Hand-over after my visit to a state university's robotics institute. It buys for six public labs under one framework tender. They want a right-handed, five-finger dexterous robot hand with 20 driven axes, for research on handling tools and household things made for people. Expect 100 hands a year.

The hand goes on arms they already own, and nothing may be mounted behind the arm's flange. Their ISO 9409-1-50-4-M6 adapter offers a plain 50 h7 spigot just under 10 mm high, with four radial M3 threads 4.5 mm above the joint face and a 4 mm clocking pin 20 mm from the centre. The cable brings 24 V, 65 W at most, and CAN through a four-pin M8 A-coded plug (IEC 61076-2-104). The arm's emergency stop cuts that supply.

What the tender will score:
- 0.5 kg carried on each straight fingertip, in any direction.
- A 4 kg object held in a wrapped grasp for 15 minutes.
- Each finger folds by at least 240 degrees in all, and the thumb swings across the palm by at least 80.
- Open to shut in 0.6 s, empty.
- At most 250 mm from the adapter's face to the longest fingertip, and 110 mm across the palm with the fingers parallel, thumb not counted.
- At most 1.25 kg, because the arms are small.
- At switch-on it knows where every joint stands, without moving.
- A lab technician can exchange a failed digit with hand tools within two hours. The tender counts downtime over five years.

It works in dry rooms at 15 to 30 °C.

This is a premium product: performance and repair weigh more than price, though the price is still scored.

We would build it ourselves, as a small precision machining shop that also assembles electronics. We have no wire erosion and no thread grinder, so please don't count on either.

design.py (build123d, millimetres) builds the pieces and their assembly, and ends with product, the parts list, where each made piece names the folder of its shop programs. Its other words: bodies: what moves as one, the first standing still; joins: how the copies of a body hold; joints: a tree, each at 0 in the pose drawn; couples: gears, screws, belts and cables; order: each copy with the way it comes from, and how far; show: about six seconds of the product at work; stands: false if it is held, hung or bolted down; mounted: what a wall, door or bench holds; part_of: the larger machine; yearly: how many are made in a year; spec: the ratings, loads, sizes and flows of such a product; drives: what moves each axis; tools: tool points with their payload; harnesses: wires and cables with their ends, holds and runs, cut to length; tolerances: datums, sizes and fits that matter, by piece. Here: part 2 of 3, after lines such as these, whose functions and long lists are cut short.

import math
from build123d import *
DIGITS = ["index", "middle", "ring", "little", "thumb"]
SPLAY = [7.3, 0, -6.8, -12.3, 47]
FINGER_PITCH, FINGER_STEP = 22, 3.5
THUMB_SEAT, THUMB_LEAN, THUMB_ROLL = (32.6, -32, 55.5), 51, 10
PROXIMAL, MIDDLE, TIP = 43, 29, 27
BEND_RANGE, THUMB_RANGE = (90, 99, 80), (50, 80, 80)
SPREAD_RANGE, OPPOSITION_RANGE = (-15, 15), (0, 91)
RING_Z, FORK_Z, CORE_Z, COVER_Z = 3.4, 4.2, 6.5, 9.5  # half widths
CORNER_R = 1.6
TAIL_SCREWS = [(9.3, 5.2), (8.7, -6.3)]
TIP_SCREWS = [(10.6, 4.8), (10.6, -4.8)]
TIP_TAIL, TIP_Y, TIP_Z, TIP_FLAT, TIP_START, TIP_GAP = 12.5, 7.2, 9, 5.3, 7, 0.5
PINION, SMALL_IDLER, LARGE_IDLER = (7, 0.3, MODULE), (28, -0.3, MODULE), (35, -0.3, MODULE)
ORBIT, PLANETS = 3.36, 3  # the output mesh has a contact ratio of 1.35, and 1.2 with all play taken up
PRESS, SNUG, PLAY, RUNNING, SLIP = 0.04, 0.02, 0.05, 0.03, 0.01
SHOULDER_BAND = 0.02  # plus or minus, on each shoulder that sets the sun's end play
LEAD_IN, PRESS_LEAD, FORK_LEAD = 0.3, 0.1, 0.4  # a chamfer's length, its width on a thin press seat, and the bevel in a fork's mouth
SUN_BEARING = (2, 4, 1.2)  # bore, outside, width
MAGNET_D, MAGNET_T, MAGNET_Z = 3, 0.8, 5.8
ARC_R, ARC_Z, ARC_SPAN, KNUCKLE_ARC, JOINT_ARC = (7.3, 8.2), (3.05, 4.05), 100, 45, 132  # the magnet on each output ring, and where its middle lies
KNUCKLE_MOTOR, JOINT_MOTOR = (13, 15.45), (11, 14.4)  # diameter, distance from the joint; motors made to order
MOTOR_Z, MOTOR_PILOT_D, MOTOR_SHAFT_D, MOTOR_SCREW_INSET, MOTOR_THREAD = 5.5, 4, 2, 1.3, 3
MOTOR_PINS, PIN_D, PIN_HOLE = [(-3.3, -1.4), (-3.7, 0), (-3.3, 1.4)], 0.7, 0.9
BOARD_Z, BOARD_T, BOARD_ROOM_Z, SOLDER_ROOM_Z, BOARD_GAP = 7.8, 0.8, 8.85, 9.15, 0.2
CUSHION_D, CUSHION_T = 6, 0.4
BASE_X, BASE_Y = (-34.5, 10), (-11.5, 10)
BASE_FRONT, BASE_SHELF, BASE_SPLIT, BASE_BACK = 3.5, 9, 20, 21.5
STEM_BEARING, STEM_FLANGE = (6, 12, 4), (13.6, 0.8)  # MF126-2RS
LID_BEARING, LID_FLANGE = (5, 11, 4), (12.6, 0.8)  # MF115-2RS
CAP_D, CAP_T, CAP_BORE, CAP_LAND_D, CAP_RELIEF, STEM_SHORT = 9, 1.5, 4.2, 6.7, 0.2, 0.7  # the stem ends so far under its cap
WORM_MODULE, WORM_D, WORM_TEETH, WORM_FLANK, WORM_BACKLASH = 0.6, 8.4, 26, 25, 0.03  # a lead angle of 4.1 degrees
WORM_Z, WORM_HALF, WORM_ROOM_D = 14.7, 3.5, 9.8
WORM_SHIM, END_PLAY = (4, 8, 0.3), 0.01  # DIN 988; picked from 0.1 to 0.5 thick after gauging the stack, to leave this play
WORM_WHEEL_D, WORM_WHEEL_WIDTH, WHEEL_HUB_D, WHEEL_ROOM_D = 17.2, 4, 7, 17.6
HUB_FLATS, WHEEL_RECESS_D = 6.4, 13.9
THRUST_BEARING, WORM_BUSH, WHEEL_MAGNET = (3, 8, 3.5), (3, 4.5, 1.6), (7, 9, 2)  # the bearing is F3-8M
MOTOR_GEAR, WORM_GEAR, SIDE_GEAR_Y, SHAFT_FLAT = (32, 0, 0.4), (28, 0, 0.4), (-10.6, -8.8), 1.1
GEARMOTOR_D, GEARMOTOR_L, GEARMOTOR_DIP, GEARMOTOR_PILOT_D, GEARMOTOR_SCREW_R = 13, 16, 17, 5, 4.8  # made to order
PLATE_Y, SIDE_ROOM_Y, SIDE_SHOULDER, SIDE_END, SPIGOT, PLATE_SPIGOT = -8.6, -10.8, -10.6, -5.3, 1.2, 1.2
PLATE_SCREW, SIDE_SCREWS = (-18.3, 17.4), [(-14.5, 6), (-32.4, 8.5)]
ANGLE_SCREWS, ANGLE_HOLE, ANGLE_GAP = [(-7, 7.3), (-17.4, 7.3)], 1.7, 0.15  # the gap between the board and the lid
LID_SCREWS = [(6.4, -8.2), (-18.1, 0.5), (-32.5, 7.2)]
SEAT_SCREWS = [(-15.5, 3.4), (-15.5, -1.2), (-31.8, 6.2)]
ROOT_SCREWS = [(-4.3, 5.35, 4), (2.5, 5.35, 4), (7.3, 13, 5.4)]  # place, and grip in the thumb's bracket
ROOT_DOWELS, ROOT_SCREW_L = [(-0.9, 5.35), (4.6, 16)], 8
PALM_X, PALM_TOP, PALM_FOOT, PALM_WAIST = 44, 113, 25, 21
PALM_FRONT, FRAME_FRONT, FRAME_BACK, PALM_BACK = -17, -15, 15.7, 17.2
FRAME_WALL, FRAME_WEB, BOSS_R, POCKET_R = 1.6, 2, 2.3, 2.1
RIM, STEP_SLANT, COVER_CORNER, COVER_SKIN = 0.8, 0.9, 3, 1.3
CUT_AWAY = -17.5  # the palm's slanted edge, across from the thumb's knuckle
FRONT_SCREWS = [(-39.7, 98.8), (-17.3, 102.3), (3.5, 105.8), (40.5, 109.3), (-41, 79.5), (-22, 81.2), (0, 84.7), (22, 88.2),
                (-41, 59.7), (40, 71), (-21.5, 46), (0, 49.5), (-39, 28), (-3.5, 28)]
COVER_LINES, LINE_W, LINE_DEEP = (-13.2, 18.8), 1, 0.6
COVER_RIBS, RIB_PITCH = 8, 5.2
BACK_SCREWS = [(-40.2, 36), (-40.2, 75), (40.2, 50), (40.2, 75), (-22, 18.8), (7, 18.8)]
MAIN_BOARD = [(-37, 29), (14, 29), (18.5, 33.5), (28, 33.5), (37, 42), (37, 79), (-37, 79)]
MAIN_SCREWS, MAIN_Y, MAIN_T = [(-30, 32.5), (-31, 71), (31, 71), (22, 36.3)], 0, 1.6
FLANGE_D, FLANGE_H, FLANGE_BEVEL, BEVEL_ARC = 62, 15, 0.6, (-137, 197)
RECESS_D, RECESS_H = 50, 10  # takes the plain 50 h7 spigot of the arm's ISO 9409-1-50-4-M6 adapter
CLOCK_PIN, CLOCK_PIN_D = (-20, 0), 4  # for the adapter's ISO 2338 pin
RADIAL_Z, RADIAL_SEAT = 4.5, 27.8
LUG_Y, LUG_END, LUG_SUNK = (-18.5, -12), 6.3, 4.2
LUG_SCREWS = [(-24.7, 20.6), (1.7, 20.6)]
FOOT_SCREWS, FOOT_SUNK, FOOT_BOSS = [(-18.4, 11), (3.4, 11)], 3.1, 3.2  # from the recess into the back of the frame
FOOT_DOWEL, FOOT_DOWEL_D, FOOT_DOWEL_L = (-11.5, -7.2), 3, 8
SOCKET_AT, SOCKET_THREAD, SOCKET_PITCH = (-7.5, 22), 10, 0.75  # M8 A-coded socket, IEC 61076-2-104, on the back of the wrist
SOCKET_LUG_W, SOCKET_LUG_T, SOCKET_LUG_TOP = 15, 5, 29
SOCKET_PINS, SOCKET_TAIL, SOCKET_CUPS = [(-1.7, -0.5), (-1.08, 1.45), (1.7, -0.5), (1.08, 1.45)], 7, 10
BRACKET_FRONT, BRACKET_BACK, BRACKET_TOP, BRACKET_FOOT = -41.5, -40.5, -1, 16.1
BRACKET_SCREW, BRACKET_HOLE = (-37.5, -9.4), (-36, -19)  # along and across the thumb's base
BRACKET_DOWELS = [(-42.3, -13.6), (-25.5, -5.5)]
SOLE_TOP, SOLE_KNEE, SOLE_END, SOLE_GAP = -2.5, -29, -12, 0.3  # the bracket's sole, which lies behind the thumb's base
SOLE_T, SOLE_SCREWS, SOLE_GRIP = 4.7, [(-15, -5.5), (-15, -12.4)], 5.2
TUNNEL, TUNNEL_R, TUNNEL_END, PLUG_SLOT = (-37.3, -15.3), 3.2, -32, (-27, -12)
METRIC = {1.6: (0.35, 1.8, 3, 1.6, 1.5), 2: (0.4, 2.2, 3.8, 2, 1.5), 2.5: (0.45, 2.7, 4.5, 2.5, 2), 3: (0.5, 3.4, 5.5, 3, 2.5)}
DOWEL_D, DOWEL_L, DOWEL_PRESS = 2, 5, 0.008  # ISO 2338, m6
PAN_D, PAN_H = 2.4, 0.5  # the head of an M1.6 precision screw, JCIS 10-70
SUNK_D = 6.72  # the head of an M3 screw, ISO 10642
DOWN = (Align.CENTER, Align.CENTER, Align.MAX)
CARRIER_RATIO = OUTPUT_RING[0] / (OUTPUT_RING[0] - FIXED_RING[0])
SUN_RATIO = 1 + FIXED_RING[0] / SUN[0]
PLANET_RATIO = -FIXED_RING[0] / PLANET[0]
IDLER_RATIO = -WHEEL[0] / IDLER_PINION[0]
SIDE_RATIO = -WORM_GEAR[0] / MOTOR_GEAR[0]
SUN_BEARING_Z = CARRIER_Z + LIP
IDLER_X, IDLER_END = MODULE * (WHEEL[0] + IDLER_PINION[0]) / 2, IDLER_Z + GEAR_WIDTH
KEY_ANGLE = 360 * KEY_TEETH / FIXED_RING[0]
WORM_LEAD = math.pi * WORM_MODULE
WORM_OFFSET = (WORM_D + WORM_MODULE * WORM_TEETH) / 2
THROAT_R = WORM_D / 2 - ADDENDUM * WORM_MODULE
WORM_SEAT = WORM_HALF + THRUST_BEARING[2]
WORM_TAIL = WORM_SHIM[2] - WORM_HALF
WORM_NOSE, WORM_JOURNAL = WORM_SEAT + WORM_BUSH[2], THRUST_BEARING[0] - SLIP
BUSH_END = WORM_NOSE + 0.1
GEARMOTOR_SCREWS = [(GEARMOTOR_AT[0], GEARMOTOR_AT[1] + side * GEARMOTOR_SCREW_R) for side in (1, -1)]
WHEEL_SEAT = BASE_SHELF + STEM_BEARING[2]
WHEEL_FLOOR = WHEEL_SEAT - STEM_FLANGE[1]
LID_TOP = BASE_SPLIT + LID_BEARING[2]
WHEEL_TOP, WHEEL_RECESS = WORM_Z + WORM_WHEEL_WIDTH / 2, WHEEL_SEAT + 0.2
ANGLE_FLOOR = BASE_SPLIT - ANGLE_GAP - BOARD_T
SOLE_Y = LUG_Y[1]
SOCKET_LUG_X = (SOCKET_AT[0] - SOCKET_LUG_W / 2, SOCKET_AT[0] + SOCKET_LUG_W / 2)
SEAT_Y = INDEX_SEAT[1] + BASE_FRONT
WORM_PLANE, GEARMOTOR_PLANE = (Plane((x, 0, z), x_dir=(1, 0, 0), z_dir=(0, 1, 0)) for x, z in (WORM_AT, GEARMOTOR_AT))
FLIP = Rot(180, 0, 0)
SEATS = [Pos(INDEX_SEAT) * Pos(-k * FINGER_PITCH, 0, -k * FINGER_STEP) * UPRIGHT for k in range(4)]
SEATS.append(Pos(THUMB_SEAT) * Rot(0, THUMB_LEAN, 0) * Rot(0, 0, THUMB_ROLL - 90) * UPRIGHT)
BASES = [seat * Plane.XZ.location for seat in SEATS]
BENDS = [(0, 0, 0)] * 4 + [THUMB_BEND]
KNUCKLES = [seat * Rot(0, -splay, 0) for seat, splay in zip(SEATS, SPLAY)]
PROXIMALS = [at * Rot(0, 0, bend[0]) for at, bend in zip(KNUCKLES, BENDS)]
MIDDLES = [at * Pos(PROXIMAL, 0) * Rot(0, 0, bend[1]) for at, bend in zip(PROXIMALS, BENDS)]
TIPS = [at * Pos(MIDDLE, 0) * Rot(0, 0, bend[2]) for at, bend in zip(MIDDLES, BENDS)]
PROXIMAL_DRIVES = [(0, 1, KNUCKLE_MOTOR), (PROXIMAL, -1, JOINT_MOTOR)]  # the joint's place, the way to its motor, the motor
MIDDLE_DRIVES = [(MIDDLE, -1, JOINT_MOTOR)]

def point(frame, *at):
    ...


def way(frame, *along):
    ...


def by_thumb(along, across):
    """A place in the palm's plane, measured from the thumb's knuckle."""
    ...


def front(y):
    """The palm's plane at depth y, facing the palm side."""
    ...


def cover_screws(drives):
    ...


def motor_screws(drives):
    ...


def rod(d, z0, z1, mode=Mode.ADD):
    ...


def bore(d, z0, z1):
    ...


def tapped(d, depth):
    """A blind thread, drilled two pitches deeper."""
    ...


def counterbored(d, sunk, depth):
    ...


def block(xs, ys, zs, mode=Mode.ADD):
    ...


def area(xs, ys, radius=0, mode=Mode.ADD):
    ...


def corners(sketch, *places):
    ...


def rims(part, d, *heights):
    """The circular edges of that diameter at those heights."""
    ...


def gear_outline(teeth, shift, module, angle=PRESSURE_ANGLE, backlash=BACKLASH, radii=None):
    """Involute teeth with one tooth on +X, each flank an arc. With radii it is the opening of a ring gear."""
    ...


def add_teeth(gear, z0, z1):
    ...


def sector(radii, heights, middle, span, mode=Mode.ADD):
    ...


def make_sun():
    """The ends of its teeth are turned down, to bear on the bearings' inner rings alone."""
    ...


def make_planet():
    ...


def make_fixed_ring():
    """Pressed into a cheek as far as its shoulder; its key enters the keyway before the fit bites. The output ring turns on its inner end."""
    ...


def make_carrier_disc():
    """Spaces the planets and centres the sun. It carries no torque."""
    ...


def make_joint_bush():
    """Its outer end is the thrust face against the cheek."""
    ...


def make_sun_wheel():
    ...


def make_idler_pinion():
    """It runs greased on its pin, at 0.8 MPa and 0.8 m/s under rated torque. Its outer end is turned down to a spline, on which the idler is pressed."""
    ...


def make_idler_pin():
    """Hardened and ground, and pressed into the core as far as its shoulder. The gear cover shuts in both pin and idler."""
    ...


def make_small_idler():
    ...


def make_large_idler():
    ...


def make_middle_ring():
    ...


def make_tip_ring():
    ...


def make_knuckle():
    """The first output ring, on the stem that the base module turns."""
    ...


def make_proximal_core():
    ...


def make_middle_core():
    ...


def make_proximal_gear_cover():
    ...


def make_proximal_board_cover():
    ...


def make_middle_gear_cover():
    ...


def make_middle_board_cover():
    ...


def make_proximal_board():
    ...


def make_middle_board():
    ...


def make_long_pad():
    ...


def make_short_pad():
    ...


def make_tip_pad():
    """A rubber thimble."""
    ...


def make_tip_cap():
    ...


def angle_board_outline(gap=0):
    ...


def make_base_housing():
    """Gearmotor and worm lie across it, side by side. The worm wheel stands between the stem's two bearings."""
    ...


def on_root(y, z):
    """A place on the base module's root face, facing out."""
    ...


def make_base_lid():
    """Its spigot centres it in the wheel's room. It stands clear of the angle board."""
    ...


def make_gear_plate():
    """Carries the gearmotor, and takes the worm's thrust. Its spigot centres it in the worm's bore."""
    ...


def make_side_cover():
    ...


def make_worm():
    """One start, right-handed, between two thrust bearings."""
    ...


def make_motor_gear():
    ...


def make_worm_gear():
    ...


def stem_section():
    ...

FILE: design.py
def throat_shift(height):
    """The profile shift of the worm wheel's teeth, so far from its middle: they wrap round the worm."""
    return (WORM_D / 2 - math.sqrt(WORM_D ** 2 / 4 - height ** 2)) / WORM_MODULE


def make_worm_wheel():
    """Throated, so that it bears on the worm along a line. Two flats on its hub clock the magnet."""
    half, sections = WORM_WHEEL_WIDTH / 2, []
    for height in (-half, 0, half):
        shift, twist = throat_shift(height), math.degrees(2 * height / (WORM_D * WORM_TEETH))
        radii = [WORM_MODULE * (WORM_TEETH / 2 + shift + depth) for depth in (-1.25, 1.1)]
        sections.append(Pos(0, 0, WORM_Z + height) * Rot(0, 0, twist) * gear_outline(WORM_TEETH, shift, WORM_MODULE, WORM_FLANK, WORM_BACKLASH, radii))
    with BuildPart() as wheel:
        loft(sections)
        rod(WORM_WHEEL_D, WHEEL_FLOOR, BASE_SPLIT, Mode.INTERSECT)
        with Locations((0, 0, WORM_Z)):
            Torus(WORM_OFFSET, THROAT_R, mode=Mode.SUBTRACT)
        bore(WHEEL_RECESS_D, 0, WHEEL_RECESS)
        rod(WHEEL_HUB_D, WHEEL_SEAT, BASE_SPLIT)
        for side in (1, -1):
            block((-WHEEL_HUB_D, WHEEL_HUB_D), (side * HUB_FLATS / 2, side * WHEEL_HUB_D), (WHEEL_TOP, BASE_SPLIT), Mode.SUBTRACT)
        extrude(stem_section(), BASE_BACK, mode=Mode.SUBTRACT)
    return wheel.part


def ring_of(d, outside, width):
    with BuildPart() as ring:
        rod(outside, 0, width)
        bore(d, 0, width)
    return ring.part


def make_worm_bush():
    """Its bore closes by 0.01 when it is pressed in."""
    with BuildPart() as bush:
        rod(WORM_BUSH[1] + SNUG, 0, WORM_BUSH[2])
        chamfer(rims(bush, WORM_BUSH[1] + SNUG, WORM_BUSH[2]), 0.2)
        bore(WORM_BUSH[0] + SNUG, 0, WORM_BUSH[2])
    return bush.part


def make_stem_cap():
    """Its screw clamps both inner rings and the worm wheel against the knuckle's collar."""
    with BuildPart() as cap:
        rod(CAP_D, CAP_RELIEF, CAP_T)
        chamfer(rims(cap, CAP_D, CAP_T), LEAD_IN)
        rod(CAP_LAND_D, 0, CAP_RELIEF)
        with Locations((0, 0, CAP_T)):
            CounterSinkHole(CAP_BORE / 2, SUNK_D / 2, counter_sink_angle=90)
    return cap.part


def make_angle_board():
    """Screwed face down into the housing. It carries the spread sensor, and the digit's supply and bus through the base module."""
    with BuildPart() as board:
        extrude(FLIP * angle_board_outline(), BOARD_T, dir=(0, 0, 1))
        with Locations(*[(x, -y) for x, y in ANGLE_SCREWS]):
            bore(ANGLE_HOLE, 0, BOARD_T)
    return board.part


# ---------------------------------------------------------------- palm
def stepped_top(drop):
    """The palm's top edge, from the index to the little finger."""
    points = [(PALM_X, PALM_TOP - drop)]
    for k in range(3):
        x, z = PALM_X - (k + 1) * FINGER_PITCH + drop / 2, PALM_TOP - k * FINGER_STEP - drop
        points += [(x + STEP_SLANT, z), (x - STEP_SLANT, z - FINGER_STEP)]
    return points + [(-PALM_X, PALM_TOP - 3 * FINGER_STEP - drop)]


def cut_away(x):
    """The point at x on the palm's slanted edge behind the thumb."""
    x0, z0 = by_thumb(0, CUT_AWAY)
    return x, z0 + (x - x0) / math.tan(math.radians(THUMB_LEAN))


def palm_outline(drop=0):
    heel = PALM_X - FLANGE_D / 2 + 1.5
    with BuildSketch() as outline:
        Polygon((-PALM_X, FLANGE_H + heel), (heel - PALM_X, FLANGE_H), (PALM_WAIST, FLANGE_H), cut_away(PALM_WAIST), cut_away(PALM_X), *stepped_top(drop), align=None)
        fillet(corners(outline, *stepped_top(drop), cut_away(PALM_X), cut_away(PALM_WAIST)), CORNER_R)
    return outline.sketch


def seat_screws():
    """Where the screws of the four finger modules pass through the frame's web."""
    return [tuple(point(base, x, y, 0)[::2]) for base in BASES[:4] for x, y in SEAT_SCREWS]


def plug_slot():
    """The thumb's plugs pass here."""
    with BuildSketch() as slot:
        SlotCenterPoint(by_thumb(*[(a + b) / 2 for a, b in zip(TUNNEL, PLUG_SLOT)]), by_thumb(*TUNNEL), 2 * TUNNEL_R)
    return slot.sketch


def sole_edge(gap=0):
    """The edge of the thumb bracket's sole, from the flange's lug to the palm's slanted edge."""
    return [(LUG_END + SOLE_GAP - gap, PALM_FOOT), by_thumb(SOLE_KNEE, SOLE_TOP + gap), by_thumb(SOLE_END + gap, SOLE_TOP + gap), by_thumb(SOLE_END + gap, CUT_AWAY)]


def make_palm_frame():
    """A web with a wall on each side: the front cover lies on one, and the other shuts in the main board."""
    inner, floor = PALM_X - FRAME_WALL, FLANGE_H + FRAME_WALL
    heel = PALM_X - FLANGE_D / 2 + 0.6
    slant = lambda x: (x, cut_away(x)[1] + 1.4 * FRAME_WALL)
    with BuildPart() as frame:
        extrude(front(FRAME_BACK) * palm_outline(), FRAME_BACK - FRAME_FRONT, dir=(0, -1, 0))
        with BuildSketch(front(SEAT_Y - FRAME_WEB)) as tray:
            low, top = PALM_FOOT + 5.5, [(max(-inner, min(x, inner)), z) for x, z in stepped_top(6)]
            left, right = ([at for at in FRONT_SCREWS if low < at[1] < 95 and side * at[0] > 38] for side in (-1, 1))
            land = [by_thumb(SOLE_KNEE, SOLE_TOP + FRAME_WALL), by_thumb(SOLE_END + FRAME_WALL, SOLE_TOP + FRAME_WALL)]  # the thumb's seat
            Polygon((-inner, low), (LUG_END + 1, low), *land, slant(34.4), slant(inner), *wall_bosses(right, inner), *top, *wall_bosses(left, -inner), align=None)
            fillet(tray.vertices(), CORNER_R)
            with Locations(*[(x, z) for x, z in FRONT_SCREWS if low < z < 95 and abs(x) < 38]):
                Circle(BOSS_R, mode=Mode.SUBTRACT)
        extrude(amount=-PALM_FRONT, mode=Mode.SUBTRACT)
        with BuildSketch(front(FRAME_BACK)) as bay:
            left, right = ([at for at in BACK_SCREWS if side * at[0] > 38] for side in (-1, 1))
            (x0, z), (x1, _) = [at for at in BACK_SCREWS if at[1] < PALM_FOOT]
            feet = [(x0 - BOSS_R, FOOT_SCREWS[0][0] + FOOT_BOSS), (FOOT_SCREWS[1][0] - FOOT_BOSS, x1 + BOSS_R)]
            below = [at for a, b in feet for at in ((a, floor), (a, z + BOSS_R), (b, z + BOSS_R), (b, floor))]
            Polygon((-inner, floor + heel), (heel - inner, floor), *below, (19.4, floor), slant(19.4), slant(inner), *wall_bosses(right, inner),
                    (inner, 130), (-inner, 130), *wall_bosses(left, -inner), align=None)
            fillet(bay.vertices(), POCKET_R)
            area((SOCKET_LUG_X[0] - 0.2, SOCKET_LUG_X[1] + 0.2), (0, PALM_FOOT))
            for side, seat in ((1, SEATS[0]), (-1, SEATS[3])):  # the walls end under the outer modules
                with Locations((side * PALM_X, seat.position.Z + BASE_X[0])):
                    Rectangle(12, 50, align=(Align.CENTER, Align.MIN))
        extrude(amount=FRAME_BACK - SEAT_Y, mode=Mode.SUBTRACT)
        with BuildSketch(front(SEAT_Y)):  # windows in the web
            area((-28, 28), (55, 76), 4)
            area((-27, 7), (33, 41), 3.5)
        extrude(amount=FRAME_WEB, mode=Mode.SUBTRACT)
        with BuildSketch(front(SOLE_Y)) as rebate:  # one face for the flange's lug and the thumb's bracket
            edge = sole_edge(SOLE_GAP)[1:]
            Polygon((-PALM_X, 0), (PALM_X, 0), *reversed(edge), (LUG_END, PALM_FOOT + 0.1), (-PALM_X, PALM_FOOT + 0.1), align=None)
            fillet(corners(rebate, *edge[:2]), CORNER_R)
        extrude(amount=SOLE_Y - FRAME_FRONT, mode=Mode.SUBTRACT)
        with Locations(front(SOLE_Y)):
            with Locations(*LUG_SCREWS, by_thumb(*BRACKET_SCREW)):
                tapped(3, 7)
            with Locations(*[by_thumb(*at) for at in BRACKET_DOWELS]):
                bore(DOWEL_D, 0, -3.5)
            with Locations(*[by_thumb(*at) for at in SOLE_SCREWS]):
                bore(METRIC[3][1], 0, -SOLE_GRIP)
                bore(6, -SOLE_GRIP, SOLE_Y - SEAT_Y)
            with Locations(MAIN_SCREWS[-1]):  # the way to a board post's thread
                bore(METRIC[2][1], 0, SOLE_Y + FRAME_WEB - SEAT_Y)
        with Locations(front(FRAME_FRONT)), Locations(*FRONT_SCREWS):
            tapped(2, 5)
        with Locations(*FOOT_SCREWS):
            bore(3, FLANGE_H, PALM_FOOT)
        with Locations(FOOT_DOWEL):
            bore(FOOT_DOWEL_D + SNUG, FLANGE_H, FLANGE_H + FOOT_DOWEL_L / 2 + 1)
        extrude(front(SEAT_Y) * plug_slot(), SEAT_Y - FRAME_FRONT, dir=(0, -1, 0), mode=Mode.SUBTRACT)
        with Locations(front(SEAT_Y)), Locations(*seat_screws()):
            bore(METRIC[2][1], 0, FRAME_WEB)
            bore(METRIC[2][2] + 0.4, FRAME_WEB, SEAT_Y - FRAME_FRONT)
        with Locations(*[Pos(x, MAIN_Y, z) * Rot(-90, 0, 0) for x, z in MAIN_SCREWS]):
            rod(2 * BOSS_R, 0, SEAT_Y - MAIN_Y)
            bore(2, 0, SEAT_Y - FRAME_WEB - MAIN_Y)
        with Locations(*[Pos(x, FRAME_BACK, z) * Rot(-90, 0, 0) for x, z in BACK_SCREWS]):
            tapped(2, 5.2)
    return frame.part


def wall_bosses(screws, wall):
    """The corners of a pocket's outline round the bosses of screws beside a side wall, anticlockwise."""
    side = math.copysign(BOSS_R, wall)
    return [at for x, z in sorted(screws, key=lambda screw: side * screw[1]) for at in ((wall, z - side), (x - side, z - side), (x - side, z + side), (wall, z + side))]


def cover_lines():
    """The grooves of the front cover: two along the palm, and a ladder of short ones on its heel."""
    rungs = [PALM_FOOT + 1.5 + k * RIB_PITCH for k in range(1, COVER_RIBS)]
    return [((x, PALM_FOOT - 4), (x, PALM_TOP)) for x in COVER_LINES] + [((-PALM_X - 1, z), (COVER_LINES[0] - 0.2, z)) for z in rungs]


def make_front_cover():
    notch = sole_edge(SOLE_GAP)
    with BuildPart() as cover:
        with BuildSketch(front(FRAME_FRONT)) as outline:
            Polygon((-PALM_X, PALM_FOOT + COVER_CORNER), (COVER_CORNER - PALM_X, PALM_FOOT), (LUG_END, PALM_FOOT), *notch, cut_away(PALM_X), *stepped_top(RIM), align=None)
            fillet(corners(outline, *stepped_top(RIM), cut_away(PALM_X), *notch[1:3]), CORNER_R)
        extrude(amount=FRAME_FRONT - PALM_FRONT)
        with BuildSketch(front(PALM_FRONT)):
            for (x0, z0), (x1, z1) in cover_lines():
                SlotCenterPoint(((x0 + x1) / 2, (z0 + z1) / 2), (x1, z1), LINE_W)
        extrude(amount=-LINE_DEEP, mode=Mode.SUBTRACT)
        with Locations(front(PALM_FRONT)), Locations(*FRONT_SCREWS):
            counterbored(2, COVER_SKIN, FRAME_FRONT - PALM_FRONT)
    return cover.part


def make_back_cover():
    with BuildPart() as cover:
        extrude(front(PALM_BACK) * palm_outline(RIM), PALM_BACK - FRAME_BACK, dir=(0, -1, 0))
        with Locations(*[Pos(x, PALM_BACK, z) * Rot(-90, 0, 0) for x, z in BACK_SCREWS]):
            CounterSinkHole(METRIC[2][1] / 2, 2.25, counter_sink_angle=90)
        with BuildSketch(front(PALM_BACK)):  # vents over the converter, and a notch round the socket's lug
            with Locations((-12, 42)), GridLocations(0, RIB_PITCH, 1, 4):
                SlotOverall(30, 2.2)
            area((SOCKET_LUG_X[0] - 0.5, SOCKET_LUG_X[1] + 0.5), (0, SOCKET_LUG_TOP + 0.7), CORNER_R)
        extrude(amount=PALM_BACK - FRAME_BACK, mode=Mode.SUBTRACT)
    return cover.part


def make_wrist_flange():
    with BuildPart() as flange:
        rod(FLANGE_D, 0, PALM_FOOT)
        with BuildSketch(Plane.XY.offset(FLANGE_H)):  # all but the lug
            Rectangle(2 * FLANGE_D, 2 * FLANGE_D)
            area((-FLANGE_D, LUG_END), LUG_Y, mode=Mode.SUBTRACT)
        extrude(amount=PALM_FOOT, mode=Mode.SUBTRACT)
        with BuildSketch(Plane.XZ.rotated((0, 0, BEVEL_ARC[0]))):  # the rim's bevel stops short of the lug
            with Locations((FLANGE_D / 2, FLANGE_H)):
                RegularPolygon(FLANGE_BEVEL, 4)
        revolve(axis=Axis.Z, revolution_arc=BEVEL_ARC[1] - BEVEL_ARC[0], mode=Mode.SUBTRACT)
        block(SOCKET_LUG_X, (PALM_BACK - SOCKET_LUG_T, PALM_BACK), (FLANGE_H, SOCKET_LUG_TOP))
        bore(RECESS_D, 0, RECESS_H)
        chamfer(rims(flange, FLANGE_D, 0) + rims(flange, RECESS_D, 0), 0.5)
        with Locations(SOCKET_PLACE):
            bore(SOCKET_THREAD, 0, -SOCKET_LUG_T)
        with Locations(CLOCK_PIN):
            bore(CLOCK_PIN_D, 0, FLANGE_H)
        with Locations(FOOT_DOWEL):
            bore(FOOT_DOWEL_D, 0, FLANGE_H)
        with Locations(*FOOT_SCREWS):
            bore(6, 0, RECESS_H + FOOT_SUNK)
            bore(METRIC[3][1], 0, FLANGE_H)
        with Locations(*[Rot(0, 0, 45 + 90 * k) * Pos(FLANGE_D / 2, 0, RADIAL_Z) * Rot(0, 90, 0) for k in range(4)]):
            bore(6, 0, RADIAL_SEAT - FLANGE_D / 2)
            bore(METRIC[3][1], 0, -RECESS_H)
        with Locations(front(LUG_Y[0])), Locations(*LUG_SCREWS):
            bore(6.5, 0, -LUG_SUNK)
            bore(METRIC[3][1], 0, LUG_Y[0] - LUG_Y[1])
    return flange.part


def make_thumb_bracket():
    """A wedge in front of the palm, on a long sole with three screws and two dowels. The thumb's base module stands on its slanted face, and the leads pass through it."""
    root, edge, seam = BASE_X[0], LUG_END + SOLE_GAP, sole_edge()
    tip = by_thumb(BRACKET_BACK, BRACKET_TOP)
    knee = (edge, tip[1] - (edge - tip[0]) * math.tan(math.radians(THUMB_LEAN)))
    toe = by_thumb(root, -21)
    with BuildPart() as bracket:
        with BuildSketch(front(SOLE_Y)) as outline:
            Polygon((edge, BRACKET_FOOT), (toe[0], BRACKET_FOOT), toe, by_thumb(root, BRACKET_TOP), tip, knee, align=None)
            fillet(corners(outline, knee), 3.1)
        extrude(amount=SOLE_Y - BRACKET_FRONT)
        with BuildSketch(front(SOLE_Y)):  # it steps over the cover and the lug
            Polygon((0, 0), (edge, 0), *seam[:2], (0, seam[1][1]), align=None)
        extrude(amount=SOLE_Y - LUG_Y[0] + 0.2, mode=Mode.SUBTRACT)
        with BuildSketch(front(SOLE_Y)) as sole:
            Polygon((edge, FLANGE_H + SOLE_GAP), (PALM_WAIST, FLANGE_H + SOLE_GAP), cut_away(PALM_WAIST), *reversed(seam), align=None)
            fillet(corners(sole, *seam[1:3]), CORNER_R)
            fillet(corners(sole, cut_away(PALM_WAIST)), 3.1)
        extrude(amount=SOLE_T)
        extrude(front(SOLE_Y) * plug_slot(), SOLE_Y - TUNNEL_END, dir=(0, -1, 0), mode=Mode.SUBTRACT)
        with Locations(front(SOLE_Y)):
            with Locations(*[by_thumb(*at) for at in BRACKET_DOWELS]):
                bore(DOWEL_D + SNUG, 0, 3.5)
            with Locations(*[by_thumb(*at) for at in SOLE_SCREWS]):
                bore(3, 0, SOLE_T)
        with Locations(front(BRACKET_FRONT)):
            with Locations(by_thumb(*BRACKET_SCREW)):
                bore(METRIC[3][1], 0, BRACKET_FRONT - SOLE_Y)
            with Locations(by_thumb(*BRACKET_HOLE)):  # a tooling hole
                bore(DOWEL_D, 0, -6)
        for y, z, grip in ROOT_SCREWS:
            with Locations(BASES[4] * on_root(y, z)):
                bore(METRIC[2][1], 0, grip)
                bore(METRIC[2][2] + 0.2, grip, 14)
        with Locations(*[BASES[4] * on_root(y, z) for y, z in ROOT_DOWELS]):
            bore(DOWEL_D, 0, 3.5)
    return bracket.part


def make_main_board():
    with BuildPart() as board:
        with BuildSketch() as outline:
            Polygon(*[(-x, z) for x, z in reversed(MAIN_BOARD)], align=None)
            fillet(outline.vertices(), 1)
            with Locations(*[(-x, z) for x, z in MAIN_SCREWS]):
                Circle(METRIC[2][1] / 2, mode=Mode.SUBTRACT)
        extrude(amount=MAIN_T)
    return board.part


# ---------------------------------------------------------------- bought parts
def cap_screw(d, length, low_head=0):
    _, _, head_d, head_h, key = METRIC[d]
    head_h = low_head or head_h
    with BuildPart() as screw:
        rod(head_d, 0, head_h)
        rod(d, -length, 0)
        chamfer(rims(screw, head_d, head_h) + rims(screw, d, -length), d / 10)
        with BuildSketch(Plane.XY.offset(head_h)):
            RegularPolygon(key / 2, 6, major_radius=False)
        extrude(amount=-0.55 * head_h, mode=Mode.SUBTRACT)
    return screw.part


def pan_screw(length):
    with BuildPart() as screw:
        rod(PAN_D, 0, PAN_H)
        fillet(rims(screw, PAN_D, PAN_H), 0.2)
        rod(1.6, -length, 0)
        with BuildSketch(Plane.XY.offset(PAN_H)):
            Rectangle(1.3, 0.35)
            Rectangle(0.35, 1.3)
        extrude(amount=-0.4, mode=Mode.SUBTRACT)
    return screw.part


def flat_screw(d, length, head_d, key):
    head_h = (head_d - d) / 2
    with BuildPart() as screw:
        Cone(d / 2, head_d / 2, head_h, align=DOWN)
        rod(d, -length, -head_h)
        with BuildSketch():
            RegularPolygon(key / 2, 6, major_radius=False)
        extrude(amount=-0.7 * head_h, mode=Mode.SUBTRACT)
    return screw.part


def make_dowel(d=DOWEL_D, length=DOWEL_L):
    with BuildPart() as pin:
        rod(d + DOWEL_PRESS, 0, length)
        chamfer(pin.edges().filter_by(GeomType.CIRCLE), d / 10)
    return pin.part


def inner_ring(d, outside, width):
    return ring_of(d, d + 0.3 * (outside - d), width)


def outer_ring(d, outside, width, flange=None):
    """With the balls, their cage and any seals, which stand back from both faces."""
    land = 0.3 * (outside - d)
    with BuildPart() as ring:
        rod(outside, 0, width)
        chamfer(rims(ring, outside, 0), 0.1)
        if flange:
            rod(flange[0], width - flange[1], width)
        bore(d + land + 0.06, 0, width)
        bore(outside - land, 0, 0.15)
        bore(outside - land, width - 0.15, width)
    return ring.part


def shaft_washer(d, outside, width):
    return ring_of(d, outside - 0.2, 1)


def housing_washer(d, outside, width):
    """With the balls and their cage."""
    with BuildPart() as washer:
        rod(outside, width - 1, width)
        rod(outside - 0.6, 1, width)
        bore(d + 0.2, 0, width)
    return washer.part


def motor_stator(d):
    with BuildPart() as stator:
        rod(d, -MOTOR_Z, MOTOR_Z)
        chamfer(rims(stator, d, -MOTOR_Z), 0.3)
        rod(MOTOR_PILOT_D, -MOTOR_Z, 0.1 - CORE_Z)
        bore(d / 2 + 0.4, 1.5 - MOTOR_Z, MOTOR_Z - 1.5)
        bore(MOTOR_SHAFT_D + PLAY, -CORE_Z, CORE_Z)
        with GridLocations(0, d - 2 * MOTOR_SCREW_INSET, 1, 2):
            bore(1.6, -MOTOR_Z, MOTOR_THREAD - MOTOR_Z)
        with Locations(*MOTOR_PINS):
            rod(PIN_D, MOTOR_Z, BOARD_Z + BOARD_T)
    return stator.part


def motor_rotor(d):
    """Magnet and shaft, with the pinion that the motor is sold with."""
    with BuildPart() as rotor:
        rod(MOTOR_SHAFT_D, -CORE_Z - 0.1, MAGNET_Z)
        rod(d / 2, 1.55 - MOTOR_Z, MOTOR_Z - 1.55)
        add_teeth(PINION, -IDLER_END, -CORE_Z - 0.1)
    return rotor.part


def make_magnet():
    with BuildPart() as magnet:
        rod(MAGNET_D, 0, MAGNET_T)
    return magnet.part


def make_joint_magnet():
    with BuildPart() as magnet:
        sector(ARC_R, ARC_Z, 0, ARC_SPAN)
    return magnet.part


def make_spread_magnet():
    d, outside, width = WHEEL_MAGNET
    with BuildPart() as magnet:
        rod(outside, 0, width)
        with BuildSketch():
            Circle((d + PLAY) / 2)
            Rectangle(outside, HUB_FLATS + PLAY, mode=Mode.INTERSECT)
        extrude(amount=width, mode=Mode.SUBTRACT)
    return magnet.part


def make_board_cushion():
    """It sticks in the cover over a joint, and holds the board down on its ledges. It is squeezed by 0.15, more than the board's tolerance."""
    with BuildPart() as cushion:
        rod(CUSHION_D, -CUSHION_T, 0)
    return cushion.part


def make_gearmotor():
    with BuildPart() as case:
        rod(GEARMOTOR_D, 0, GEARMOTOR_L)
        chamfer(case.edges().filter_by(GeomType.CIRCLE), 0.3)
        rod(GEARMOTOR_PILOT_D - SNUG, -1.2, 0)
        bore(WORM_JOURNAL + RUNNING, -2, 5)
        with GridLocations(0, 2 * GEARMOTOR_SCREW_R, 1, 2):
            bore(1.6, 0, MOTOR_THREAD)
    return case.part


def make_gearmotor_shaft():
    with BuildPart() as shaft:
        rod(WORM_JOURNAL, SIDE_GEAR_Y[0], 5 - PLAY - WORM_SEAT)
        chamfer(rims(shaft, WORM_JOURNAL, SIDE_GEAR_Y[0]), 0.2)
        block((SHAFT_FLAT, WORM_D), (-WORM_D, WORM_D), SIDE_GEAR_Y, Mode.SUBTRACT)
    return shaft.part


def make_socket_shell():
    with BuildPart() as shell:
        rod(SOCKET_THREAD, -SOCKET_TAIL, 0)
        with BuildSketch():
            RegularPolygon(6, 6, major_radius=False)
        extrude(amount=2.5)
        rod(8, 2.5, 9)
        bore(6, -SOCKET_TAIL, 9)
    return shell.part


def make_socket_insert():
    with BuildPart() as insert:
        rod(6, -SOCKET_TAIL, 2)
        with Locations(*SOCKET_PINS):
            rod(1.4, -SOCKET_CUPS, -SOCKET_TAIL)
            rod(1, 2, 8)
    return insert.part


# ---------------------------------------------------------------- places of the copies
SIDES = (Location(), FLIP)
HINGES, HINGE_TURNS = [], []  # fifteen frames with X toward the motor, and each output ring's angle in its frame
for proximal, middle, bend in zip(PROXIMALS, MIDDLES, BENDS):
    HINGES += [proximal, proximal * Pos(PROXIMAL, 0) * Rot(0, 0, 180), middle * Pos(MIDDLE, 0) * Rot(0, 0, 180)]
    HINGE_TURNS += [-bend[0], bend[1], bend[2]]
CARRIERS = [at * Rot(0, 0, CARRIER_RATIO * turn) for at, turn in zip(HINGES, HINGE_TURNS)]
SUN_TURNS = [CARRIER_RATIO * SUN_RATIO * turn for turn in HINGE_TURNS]
SUNS = [at * Rot(0, 0, 180 + turn) for at, turn in zip(HINGES, SUN_TURNS)]

PLANET_PLACES = [at * Rot(0, 0, 360 * k / PLANETS) * Pos(ORBIT, 0) * Rot(0, 0, CARRIER_RATIO * PLANET_RATIO * turn)
                 for at, turn in zip(CARRIERS, HINGE_TURNS) for k in range(PLANETS)]
REACHES = [KNUCKLE_MOTOR[1], JOINT_MOTOR[1], JOINT_MOTOR[1]] * len(DIGITS)
IDLER_TEETH = [LARGE_IDLER[0], SMALL_IDLER[0], SMALL_IDLER[0]] * len(DIGITS)
IDLER_TURNS = [IDLER_RATIO * turn for turn in SUN_TURNS]
IDLERS = [at * Pos(IDLER_X, 0) * Rot(0, 0, 180 + turn) * FLIP for at, turn in zip(HINGES, IDLER_TURNS)]
MOTORS = [at * Pos(reach, 0) for at, reach in zip(HINGES, REACHES)]
ROTORS = [at * Rot(0, 0, 180 * teeth - turn * teeth / PINION[0]) for at, turn, teeth in zip(MOTORS, IDLER_TURNS, IDLER_TEETH)]
KEYS = [at * Rot(0, 0, KEY_ANGLE if k % 3 else -KEY_ANGLE) for k, at in enumerate(HINGES)]
ARCS = [ring * Rot(0, 0, arc) for rings in zip(KNUCKLES, MIDDLES, TIPS) for ring, arc in zip(rings, (KNUCKLE_ARC, JOINT_ARC, JOINT_ARC))]
WORM_AXES, GEARMOTOR_AXES = ([base * plane.location for base in BASES] for plane in (WORM_PLANE, GEARMOTOR_PLANE))
WORMS = [at * Rot(0, 0, WORM_TEETH * splay) for at, splay in zip(WORM_AXES, SPLAY)]
GEARMOTOR_SHAFTS = [at * Rot(0, 0, 180 / MOTOR_GEAR[0] - GEARMOTOR_DIP + SIDE_RATIO * (WORM_TEETH * splay + GEARMOTOR_DIP - 180)) for at, splay in zip(GEARMOTOR_AXES, SPLAY)]
STEMS = [base * Rot(0, 0, splay) for base, splay in zip(BASES, SPLAY)]
ANGLE_BOARDS = [base * Pos(0, 0, ANGLE_FLOOR + BOARD_T) * FLIP for base in BASES]
THRUSTS = [at * side for at in WORM_AXES for side in (Pos(0, 0, WORM_HALF), Pos(0, 0, WORM_TAIL) * FLIP)]
FACE_DOWN = Pos(0, 0, BOARD_Z + BOARD_T) * FLIP
MAIN_PLACE = Plane((0, MAIN_Y, 0), x_dir=(-1, 0, 0), z_dir=(0, 1, 0)).location
SOCKET_PLACE = Pos(SOCKET_AT[0], PALM_BACK, SOCKET_AT[1]) * Rot(-90, 0, 0)


def both_sides(link, places, z):
    """Screws at these places of a link, with their heads at +z and at -z."""
    return [link * Pos(x, y) * side * Pos(0, 0, z) for side in SIDES for x, y in places]


if __name__ == "__main__":
    housing, lid, worm, worm_wheel, worm_bush = make_base_housing(), make_base_lid(), make_worm(), make_worm_wheel(), make_worm_bush()
    knuckle, middle_ring, tip_ring, tip_cap = make_knuckle(), make_middle_ring(), make_tip_ring(), make_tip_cap()
    proximal_core, proximal_gear_cover, proximal_board_cover = make_proximal_core(), make_proximal_gear_cover(), make_proximal_board_cover()
    middle_core, middle_gear_cover, middle_board_cover = make_middle_core(), make_middle_gear_cover(), make_middle_board_cover()
    angle_board, proximal_board, middle_board = make_angle_board(), make_proximal_board(), make_middle_board()
    long_pad, short_pad, tip_pad = make_long_pad(), make_short_pad(), make_tip_pad()
    gear_plate, side_cover, motor_gear, worm_gear = make_gear_plate(), make_side_cover(), make_motor_gear(), make_worm_gear()
    sun, planet, fixed_ring, carrier_disc, joint_bush = make_sun(), make_planet(), make_fixed_ring(), make_carrier_disc(), make_joint_bush()
    sun_wheel, idler_pinion, small_idler, large_idler = make_sun_wheel(), make_idler_pinion(), make_small_idler(), make_large_idler()
    knuckle_stator, knuckle_rotor = motor_stator(KNUCKLE_MOTOR[0]), motor_rotor(KNUCKLE_MOTOR[0])
    joint_stator, joint_rotor = motor_stator(JOINT_MOTOR[0]), motor_rotor(JOINT_MOTOR[0])
    gearmotor, gearmotor_shaft = make_gearmotor(), make_gearmotor_shaft()
    small_inner, small_outer = inner_ring(*SUN_BEARING), outer_ring(*SUN_BEARING)
    stem_inner, stem_outer = inner_ring(*STEM_BEARING), outer_ring(*STEM_BEARING, STEM_FLANGE)
    lid_inner, lid_outer = inner_ring(*LID_BEARING), outer_ring(*LID_BEARING, LID_FLANGE)
    thrust_inner, thrust_outer = shaft_washer(*THRUST_BEARING), housing_washer(*THRUST_BEARING)
    magnet, joint_magnet, wheel_magnet = make_magnet(), make_joint_magnet(), make_spread_magnet()
    idler_pin, stem_cap, worm_shim, cushion = make_idler_pin(), make_stem_cap(), ring_of(*WORM_SHIM), make_board_cushion()
    m16x3, m16x5, m16x6, m2x5, m2x8, m3x8 = (cap_screw(*size) for size in ((1.6, 3), (1.6, 5), (1.6, 6), (2, 5), (2, ROOT_SCREW_L), (3, 8)))
    stem_screw, front_screw, dowel = flat_screw(3, 6, SUNK_D, 2), cap_screw(2, 5, low_head=COVER_SKIN), make_dowel()
    sunk_screw, back_screw = flat_screw(1.6, 4, 3, 0.9), flat_screw(2, 6, 4.48, 1.3)
    cover_screw, angle_screw, sole_screw = pan_screw(5), pan_screw(3), cap_screw(3, 10)
    cover_seat, tip_seat = COVER_Z - PAN_H, TIP_Z - METRIC[1.6][3]
    assembly = Compound(children=[
        Location() * make_wrist_flange(),  # Wrist flange-1
        Location() * make_palm_frame(),  # Palm frame-1
        Location() * make_front_cover(),  # Front cover-1
        Location() * make_back_cover(),  # Back cover-1
        Location() * make_thumb_bracket(),  # Thumb bracket-1
        MAIN_PLACE * make_main_board(),  # Main board-1
        SOCKET_PLACE * make_socket_shell(),  # Socket shell-1
        SOCKET_PLACE * make_socket_insert(),  # Socket insert-1
        *[front(LUG_Y[0] + LUG_SUNK).location * Pos(x, z) * m3x8 for x, z in LUG_SCREWS],  # Lug screw
        *[Pos(x, y, RECESS_H + FOOT_SUNK) * FLIP * m3x8 for x, y in FOOT_SCREWS],  # Foot screw
        Pos(*FOOT_DOWEL, FLANGE_H - FOOT_DOWEL_L / 2) * make_dowel(FOOT_DOWEL_D, FOOT_DOWEL_L),  # Foot dowel-1
        front(BRACKET_FRONT).location * Pos(by_thumb(*BRACKET_SCREW)) * cap_screw(3, 35),  # Bracket screw-1
        *[front(SOLE_Y + SOLE_GRIP).location * Pos(by_thumb(*at)) * FLIP * sole_screw for at in SOLE_SCREWS],  # Sole screw
        *[front(SOLE_Y + DOWEL_L / 2).location * Pos(by_thumb(*at)) * dowel for at in BRACKET_DOWELS],  # Bracket dowel
        *[BASES[4] * on_root(y, z) * Pos(0, 0, grip) * m2x8 for y, z, grip in ROOT_SCREWS],  # Root screw
        *[BASES[4] * on_root(y, z) * Pos(0, 0, -DOWEL_L / 2) * dowel for y, z in ROOT_DOWELS],  # Root dowel
        *[front(PALM_FRONT + COVER_SKIN).location * Pos(x, z) * front_screw for x, z in FRONT_SCREWS],  # Front screw
        *[Pos(x, PALM_BACK, z) * Rot(-90, 0, 0) * back_screw for x, z in BACK_SCREWS],  # Back screw
        *[MAIN_PLACE * Pos(-x, z, MAIN_T) * m2x5 for x, z in MAIN_SCREWS],  # Board screw
        *[front(SEAT_Y - FRAME_WEB).location * Pos(x, z) * m2x5 for x, z in seat_screws()],  # Seat screw
        *[at * housing for at in BASES],  # Base housing
        *[at * lid for at in BASES],  # Base lid
        *[at * Pos(x, y, BASE_BACK - 0.1) * sunk_screw for at in BASES for x, y in LID_SCREWS],  # Lid screw
        *[at * angle_board for at in ANGLE_BOARDS],  # Angle board
        *[at * Pos(x, y, ANGLE_FLOOR + BOARD_T) * angle_screw for at in BASES for x, y in ANGLE_SCREWS],  # Angle screw
        *[at * gear_plate for at in BASES],  # Gear plate
        *[at * front(PLATE_Y + 0.1).location * Pos(x, z) * sunk_screw for at in BASES for x, z in (PLATE_SCREW, *GEARMOTOR_SCREWS)],  # Plate screw
        *[at * side_cover for at in BASES],  # Side cover
        *[at * front(BASE_Y[0] + METRIC[1.6][3]).location * Pos(x, z) * m16x6 for at in BASES for x, z in SIDE_SCREWS],  # Side screw
        *[at * Pos(0, 0, -WORM_SEAT) * gearmotor for at in GEARMOTOR_AXES],  # Gearmotor
        *[at * gearmotor_shaft for at in GEARMOTOR_SHAFTS],  # Gearmotor shaft
        *[at * motor_gear for at in GEARMOTOR_SHAFTS],  # Motor gear
        *[at * worm_gear for at in WORMS],  # Worm gear
        *[at * worm for at in WORMS],  # Worm
        *[at * Pos(0, 0, y) * worm_bush for at in WORM_AXES for y in (BUSH_END - WORM_BUSH[2], PLATE_Y)],  # Worm bush
        *[at * thrust_inner for at in THRUSTS],  # Worm bearing inner
        *[at * thrust_outer for at in THRUSTS],  # Worm bearing outer
        *[at * Pos(0, 0, -WORM_SEAT) * worm_shim for at in WORM_AXES],  # Worm shim
        *[at * worm_wheel for at in STEMS],  # Worm wheel
        *[at * Pos(0, 0, WHEEL_TOP) * wheel_magnet for at in STEMS],  # Spread magnet
        *[at * Pos(0, 0, BASE_SHELF) * stem_inner for at in BASES],  # Stem bearing inner
        *[at * Pos(0, 0, BASE_SHELF) * stem_outer for at in BASES],  # Stem bearing outer
        *[at * Pos(0, 0, BASE_SPLIT) * lid_inner for at in BASES],  # Lid bearing inner
        *[at * Pos(0, 0, LID_TOP) * FLIP * lid_outer for at in BASES],  # Lid bearing outer
        *[at * Pos(0, 0, LID_TOP) * stem_cap for at in STEMS],  # Stem cap
        *[at * Pos(0, 0, LID_TOP + CAP_T) * stem_screw for at in STEMS],  # Stem screw
        *[at * knuckle for at in KNUCKLES],  # Knuckle
        *[at * proximal_core for at in PROXIMALS],  # Proximal core
        *[at * proximal_gear_cover for at in PROXIMALS],  # Proximal gear cover
        *[at * proximal_board_cover for at in PROXIMALS],  # Proximal board cover
        *[at * FACE_DOWN * proximal_board for at in PROXIMALS],  # Proximal board
        *[at * Pos(0, 0, BOARD_ROOM_Z) * cushion for at in HINGES],  # Board cushion
        *[at * cover_screw for link in PROXIMALS for at in both_sides(link, cover_screws(PROXIMAL_DRIVES), cover_seat)],  # Proximal screw
        *[at * long_pad for at in PROXIMALS],  # Long pad
        *[at * middle_ring for at in MIDDLES],  # Middle ring
        *[at * middle_core for at in MIDDLES],  # Middle core
        *[at * middle_gear_cover for at in MIDDLES],  # Middle gear cover
        *[at * middle_board_cover for at in MIDDLES],  # Middle board cover
        *[at * FACE_DOWN * middle_board for at in MIDDLES],  # Middle board
        *[at * cover_screw for link in MIDDLES for at in both_sides(link, cover_screws(MIDDLE_DRIVES), cover_seat)],  # Middle screw
        *[at * m16x5 for link in MIDDLES for at in both_sides(link, TAIL_SCREWS, CORE_Z)],  # Tail screw
        *[at * short_pad for at in MIDDLES],  # Short pad
        *[at * tip_ring for at in TIPS],  # Tip ring
        *[at * tip_cap for at in TIPS],  # Tip cap
        *[at * m16x6 for link in TIPS for at in both_sides(link, TIP_SCREWS, tip_seat)],  # Tip screw
        *[at * tip_pad for at in TIPS],  # Tip pad
        *[at * joint_magnet for at in ARCS],  # Joint magnet
        *[at * side * joint_bush for at in HINGES for side in SIDES],  # Joint bush
        *[at * side * fixed_ring for at in KEYS for side in SIDES],  # Fixed ring
        *[at * side * carrier_disc for at in CARRIERS for side in SIDES],  # Carrier disc
        *[at * planet for at in PLANET_PLACES],  # Planet
        *[at * sun for at in SUNS],  # Sun
        *[at * side * Pos(0, 0, SUN_BEARING_Z) * small_inner for at in HINGES for side in SIDES],  # Sun bearing inner
        *[at * side * Pos(0, 0, SUN_BEARING_Z) * small_outer for at in HINGES for side in SIDES],  # Sun bearing outer
        *[at * FLIP * sun_wheel for at in SUNS],  # Sun wheel
        *[at * Pos(0, 0, MAGNET_Z) * magnet for at in HINGES],  # Sun magnet
        *[at * idler_pinion for at in IDLERS],  # Idler pinion
        *[at * large_idler for at in IDLERS[::3]],  # Large idler
        *[at * small_idler for k, at in enumerate(IDLERS) if k % 3],  # Small idler
        *[at * Pos(IDLER_X, 0) * FLIP * idler_pin for at in HINGES],  # Idler pin
        *[at * knuckle_stator for at in MOTORS[::3]],  # Knuckle motor
        *[at * knuckle_rotor for at in ROTORS[::3]],  # Knuckle rotor
        *[at * joint_stator for k, at in enumerate(MOTORS) if k % 3],  # Joint motor
        *[at * joint_rotor for k, at in enumerate(ROTORS) if k % 3],  # Joint rotor
        *[at * Pos(0, 0, MAGNET_Z) * magnet for at in ROTORS],  # Rotor magnet
        *[link * Pos(x, y, -CORE_Z) * FLIP * m16x3 for links in zip(PROXIMALS, MIDDLES) for link, motors in zip(links, (PROXIMAL_DRIVES, MIDDLE_DRIVES)) for x, y in motor_screws(motors)],  # Motor screw
    ])


# ---------------------------------------------------------------- product
def made(material, finish, *names):
    return {name: {"folder": name.lower().replace(" ", "_"), "material": material, "finish": finish} for name in names}


def unit(sold_as, finish, material="steel", **grams):
    return {name.replace("_", " "): {"bought": sold_as, "material": material, "finish": finish, "grams": g} for name, g in grams.items()}


def motor(sold_as, screw_r, face, **grams):
    """A unit whose first piece has two tapped holes in its face."""
    pieces = unit(sold_as, "steel", **grams)
    next(iter(pieces.values()))["threads"] = [{"male": False, "d": 1.6, "pitch": METRIC[1.6][0], "from": [0, y, face], "to": [0, y, face + MOTOR_THREAD]} for y in (screw_r, -screw_r)]
    return pieces


def shoulders(*places):
    return {"features": [{"at": at, "place": SHOULDER_BAND} for at in places]}


def some(name, k, each):
    """The k-th set of copies of a piece, of which each set has so many."""
    return [f"{name}-{k * each + n + 1}" for n in range(each)]


def put(copies, frame, *toward, travel=20):
    return {"put": [copies] if isinstance(copies, str) else list(copies), "from": way(frame, *toward), "travel": travel}


def from_both_sides(copies, frame):
    half = len(copies) // 2
    return [put(copies[:half], frame, 0, 0, 1), put(copies[half:], frame, 0, 0, -1)]


def hinge(name, on, moves, frame, limits=None):
    joints.append({"name": name, "type": "hinge", "on": on, "moves": moves, "at": point(frame, 0, 0, 0), "axis": way(frame, 0, 0, 1), **({"range": limits} if limits else {})})


def add_planetary_hinge(k, joint, link, core, output, ring):
    """Lists hinge k, whose motor and cheeks are on link and whose ring is on output. Gives its steps of assembly."""
    n, at, large = k + 1, HINGES[k], k % 3 == 0
    count = k // 3 + 1 if large else k - k // 3
    stator, rotor, wheel = (f"{name}-{count}" for name in (("Knuckle motor", "Knuckle rotor", "Large idler") if large else ("Joint motor", "Joint rotor", "Small idler")))
    teeth, pinion, pin = IDLER_TEETH[k], f"Idler pinion-{n}", f"Idler pin-{n}"
    bushes, fixed, discs, inners, outers = (some(name, k, 2) for name in ("Joint bush", "Fixed ring", "Carrier disc", "Sun bearing inner", "Sun bearing outer"))
    planets = some("Planet", k, PLANETS)
    bodies[link] += [*fixed, stator, *some("Motor screw", k, 2), pin, f"Board cushion-{n}"]
    bodies[output] += [*bushes, f"Joint magnet-{n}"]
    bodies[f"{joint} carrier"] = [*discs, *outers]
    bodies[f"{joint} sun"] = [f"Sun-{n}", f"Sun wheel-{n}", f"Sun magnet-{n}", *inners]
    bodies[f"{joint} idler"] = [wheel, pinion]
    bodies[f"{joint} rotor"] = [rotor, f"Rotor magnet-{n}"]
    for part, frame in (("carrier", at), ("sun", at), ("idler", IDLERS[k] * FLIP), ("rotor", ROTORS[k])):
        hinge(f"{joint} {part}", link, f"{joint} {part}", frame)
    couples.append({"follows": f"{joint} carrier", "drive": joint, "ratio": -CARRIER_RATIO if large else CARRIER_RATIO, "between": [planets[0], ring], "planet": True})
    for p, copy in enumerate(planets):
        name = f"{joint} planet {p + 1}"
        bodies[name] = [copy]
        hinge(name, f"{joint} carrier", name, PLANET_PLACES[PLANETS * k + p])
        couples.append({"follows": name, "drive": f"{joint} carrier", "ratio": PLANET_RATIO, "between": [copy, fixed[0]], "planet": True})
    couples.extend([{"follows": f"{joint} sun", "drive": f"{joint} carrier", "ratio": SUN_RATIO, "between": [f"Sun-{n}", planets[0]], "planet": True},
                    {"follows": f"{joint} idler", "drive": f"{joint} sun", "ratio": IDLER_RATIO, "between": [pinion, f"Sun wheel-{n}"]},
                    {"follows": f"{joint} rotor", "drive": f"{joint} idler", "ratio": -teeth / PINION[0], "between": [rotor, wheel]}])
    # At 45%, 1143:1 gives 0.62 N m without end and 1.23 for a short time from the 13 mm motor, and 915:1 gives 0.31 and 0.62 from the 11 mm one.
    # Under rated torque they reach 206 and 250 degrees a second.
    drives.append({"joint": joint, "by": [stator, rotor], "rated": 0.5 if large else 0.28, "peak": 1.2 if large else 0.6, "speed": (194, 248, 195)[k % 3]})
    for bush, trunnion, disc, inner, outer in zip(bushes, fixed, discs, inners, outers):
        joins.extend([[bush, ring, "press"], [trunnion, core, "press"], [outer, disc, "press"], [inner, f"Sun-{n}", "press"]])
    joins.extend([[f"Sun wheel-{n}", f"Sun-{n}", "press"], [wheel, pinion, "press"], [pin, core, "press"],
                  [f"Sun magnet-{n}", f"Sun-{n}", "glue"], [f"Rotor magnet-{n}", rotor, "glue"], [f"Joint magnet-{n}", ring, "glue"]])
    # The planets stand in the lower disc, timed by a toothed nest, and go in with it from below.
    return [{"group": f"{joint} ring", "steps": [{"put": [ring]}, *from_both_sides(bushes, at), put(f"Joint magnet-{n}", at, 0, 0, 1)]},
            put(f"@{joint} ring", at, -1, 0, 0, travel=25), *from_both_sides(fixed, at),
            {"group": f"{joint} planets", "steps": [{"put": [discs[1]]}, put([inners[1], outers[1]], at, 0, 0, -1), put(f"Sun-{n}", at, 0, 0, 1),
                                                    put(f"Sun wheel-{n}", at, 0, 0, -1), put(planets, at, 0, 0, 1)]},
            put(f"@{joint} planets", at, 0, 0, -1),
            {"group": f"{joint} disc", "steps": [{"put": [discs[0]]}, put([inners[0], outers[0]], at, 0, 0, 1)]}, put(f"@{joint} disc", at, 0, 0, 1),
            put([stator, rotor], at, 0, 0, 1), put(some("Motor screw", k, 2), at, 0, 0, -1), put([f"Sun magnet-{n}", f"Rotor magnet-{n}"], at, 0, 0, 1),
            {"group": f"{joint} idler", "steps": [{"put": [pinion]}, put(wheel, at, 0, 0, -1)]}, put(pin, at, 0, 0, -1), put(f"@{joint} idler", at, 0, 0, -1)]


def add_base_module(i, joint, knuckle):
    """Lists the worm drive of digit i. Gives its steps of assembly."""
    n, at, axis = i + 1, BASES[i], WORM_AXES[i]
    housing, lid, plate, worm, shaft = (f"{name}-{n}" for name in ("Base housing", "Base lid", "Gear plate", "Worm", "Gearmotor shaft"))
    rings = lambda name, k=n: [f"{name} bearing inner-{k}", f"{name} bearing outer-{k}"]
    bushes, screws = some("Worm bush", i, 2), some("Plate screw", i, 3)
    bodies[knuckle] += [f"Worm wheel-{n}", f"Spread magnet-{n}", f"Stem bearing inner-{n}", f"Lid bearing inner-{n}", f"Stem cap-{n}", f"Stem screw-{n}"]
    bodies[f"{joint} worm"] = [worm, f"Worm gear-{n}", *some("Worm bearing inner", i, 2)]
    bodies[f"{joint} motor"] = [shaft, f"Motor gear-{n}"]
    hinge(f"{joint} worm", "palm", f"{joint} worm", axis)
    hinge(f"{joint} motor", "palm", f"{joint} motor", GEARMOTOR_AXES[i])
    couples.extend([{"follows": f"{joint} worm", "drive": joint, "ratio": WORM_TEETH, "between": [worm, f"Worm wheel-{n}"]},
                    {"follows": f"{joint} motor", "drive": f"{joint} worm", "ratio": SIDE_RATIO, "between": [f"Motor gear-{n}", f"Worm gear-{n}"]}])
    # The worm gets 59 mN m. It locks above a friction of 0.065, and drives 0.5 N m up to one of 0.13, at 132 degrees a second;
    # the thumb reaches its speed at up to 0.33 N m. The wheel's teeth bear 64 N rated and 154 N peak, or 74 and 178 MPa at the root.
    # With both of a knuckle's drives at peak, the stem's bearings see 210 and 170 N, and bear 295 and 280 N at rest.
    drives.append({"joint": joint, "by": [f"Gearmotor-{n}", shaft], "rated": 0.5, "peak": 1.2, "speed": 186 if i == 4 else 68})
    joins.extend([[rings("Stem")[1], housing, "press"], [rings("Lid")[1], lid, "press"], [bushes[0], housing, "press"], [bushes[1], plate, "press"],
                  [f"Spread magnet-{n}", f"Worm wheel-{n}", "glue"]])
    sideways = lambda copies: put(copies, axis, 0, 0, -1, travel=30)
    return [{"group": f"{joint} housing", "steps": [{"put": [housing]}, put(rings("Stem"), at, 0, 0, 1), sideways(bushes[0]), sideways(rings("Worm", 2 * n - 1))]},
            put(f"@{joint} housing", at, 0, 0, 1), put(f"Worm wheel-{n}", at, 0, 0, 1), put(f"Spread magnet-{n}", at, 0, 0, 1),
            {"put": [worm], "path": [way(axis, 0, 0, -5 * WORM_LEAD), way(axis, 0, 0, -20)], "lead": WORM_LEAD, "at": point(axis, 0, 0, 0)},
            sideways(rings("Worm", 2 * n)), sideways(f"Worm shim-{n}"),
            {"group": f"{joint} plate", "steps": [{"put": [plate]}, sideways(bushes[1]), put([f"Gearmotor-{n}", shaft], axis, 0, 0, 1), sideways(screws[1:])]},
            sideways(f"@{joint} plate"), sideways(screws[0]), sideways(f"Worm gear-{n}"), sideways(f"Motor gear-{n}"),
            sideways(f"Side cover-{n}"), sideways(some("Side screw", i, 2)), put(f"Angle board-{n}", at, 0, 0, 1), put(some("Angle screw", i, 2), at, 0, 0, 1),
            {"group": f"{joint} lid", "steps": [{"put": [lid]}, put(rings("Lid"), at, 0, 0, -1)]}, put(f"@{joint} lid", at, 0, 0, 1),
            put([*some("Lid screw", i, 3), f"Stem cap-{n}"], at, 0, 0, 1), put(f"Stem screw-{n}", at, 0, 0, 1)]


def add_digit(i, digit):
    """Lists the bodies, joints and joins of a digit. Gives the group in which it is built."""
    n, thumb = i + 1, digit == "thumb"
    knuckle, proximal, middle, tip = (f"{digit} {link}" for link in ("knuckle", "proximal", "middle link", "tip"))
    spread = "thumb opposition" if thumb else f"{digit} spread"
    link = lambda name: [f"{name} {part}-{n}" for part in ("core", "gear cover", "board cover", "board")]
    bodies[knuckle] = [f"Knuckle-{n}"]
    bodies[proximal] = [*link("Proximal"), f"Long pad-{n}", *some("Proximal screw", i, 8)]
    bodies[middle] = [*link("Middle"), f"Middle ring-{n}", f"Short pad-{n}", *some("Middle screw", i, 4), *some("Tail screw", i, 4)]
    bodies[tip] = [f"Tip ring-{n}", f"Tip cap-{n}", f"Tip pad-{n}", *some("Tip screw", i, 4)]
    hinge(spread, "palm", knuckle, BASES[i], [limit - SPLAY[i] for limit in (OPPOSITION_RANGE if thumb else SPREAD_RANGE)])
    for name, on, moves, frame, bend, most in zip(("mcp", "pip", "dip"), (knuckle, proximal, middle), (proximal, middle, tip),
                                                  (PROXIMALS[i], MIDDLES[i], TIPS[i]), BENDS[i], THUMB_RANGE if thumb else BEND_RANGE):
        hinge(f"{digit} {name}", on, moves, frame, [-bend, most - bend])
    joins.extend([[f"Long pad-{n}", f"Proximal core-{n}", "glue"], [f"Short pad-{n}", f"Middle core-{n}", "glue"], [f"Tip pad-{n}", f"Tip cap-{n}", "glue"],
                  [f"Proximal board-{n}", f"Knuckle motor-{n}", "solder"], [f"Proximal board-{n}", f"Joint motor-{2 * n - 1}", "solder"],
                  [f"Middle board-{n}", f"Joint motor-{2 * n}", "solder"]])
    at, mid = PROXIMALS[i], MIDDLES[i]

    def close(name, cushions, screws):
        cover, group = f"{name} board cover-{n}", f"{digit} {name.lower()} cover"
        joins.extend([cushion, cover, "glue"] for cushion in cushions)
        return [{"group": group, "steps": [{"put": [cover]}, put(cushions, at, 0, 0, -1)]},
                *from_both_sides([f"@{group}", f"{name} gear cover-{n}"], at), *from_both_sides(some(f"{name} screw", i, screws), at)]

    return {"group": digit, "steps": [
        {"put": [f"Proximal core-{n}"]},
        *add_planetary_hinge(3 * i, f"{digit} mcp", proximal, f"Proximal core-{n}", knuckle, f"Knuckle-{n}"),
        *add_planetary_hinge(3 * i + 1, f"{digit} pip", proximal, f"Proximal core-{n}", middle, f"Middle ring-{n}"),
        put(f"Middle core-{n}", mid, 1, 0, 0), *from_both_sides(some("Tail screw", i, 4), at),
        *add_planetary_hinge(3 * i + 2, f"{digit} dip", middle, f"Middle core-{n}", tip, f"Tip ring-{n}"),
        put(f"Tip cap-{n}", TIPS[i], 1, 0, 0), *from_both_sides(some("Tip screw", i, 4), at),
        put([f"Proximal board-{n}", f"Middle board-{n}"], at, 0, 0, 1),
        *close("Proximal", some("Board cushion", i, 3)[:2], 8), *close("Middle", some("Board cushion", i, 3)[2:], 4),
        put(f"Long pad-{n}", at, 0, 1, 0), put(f"Short pad-{n}", mid, 0, 1, 0), put(f"Tip pad-{n}", TIPS[i], 1, 0, 0),
        *add_base_module(i, spread, knuckle)]}


# Pads are bonded to the cores only, so that their skirts fold back from the covers. Magnets are set in epoxy.
# All screws go in with threadlocker, and all gears run in grease.
bodies, joints, couples, drives = {"palm": ["Wrist flange-1", "Palm frame-1"]}, [], [], []
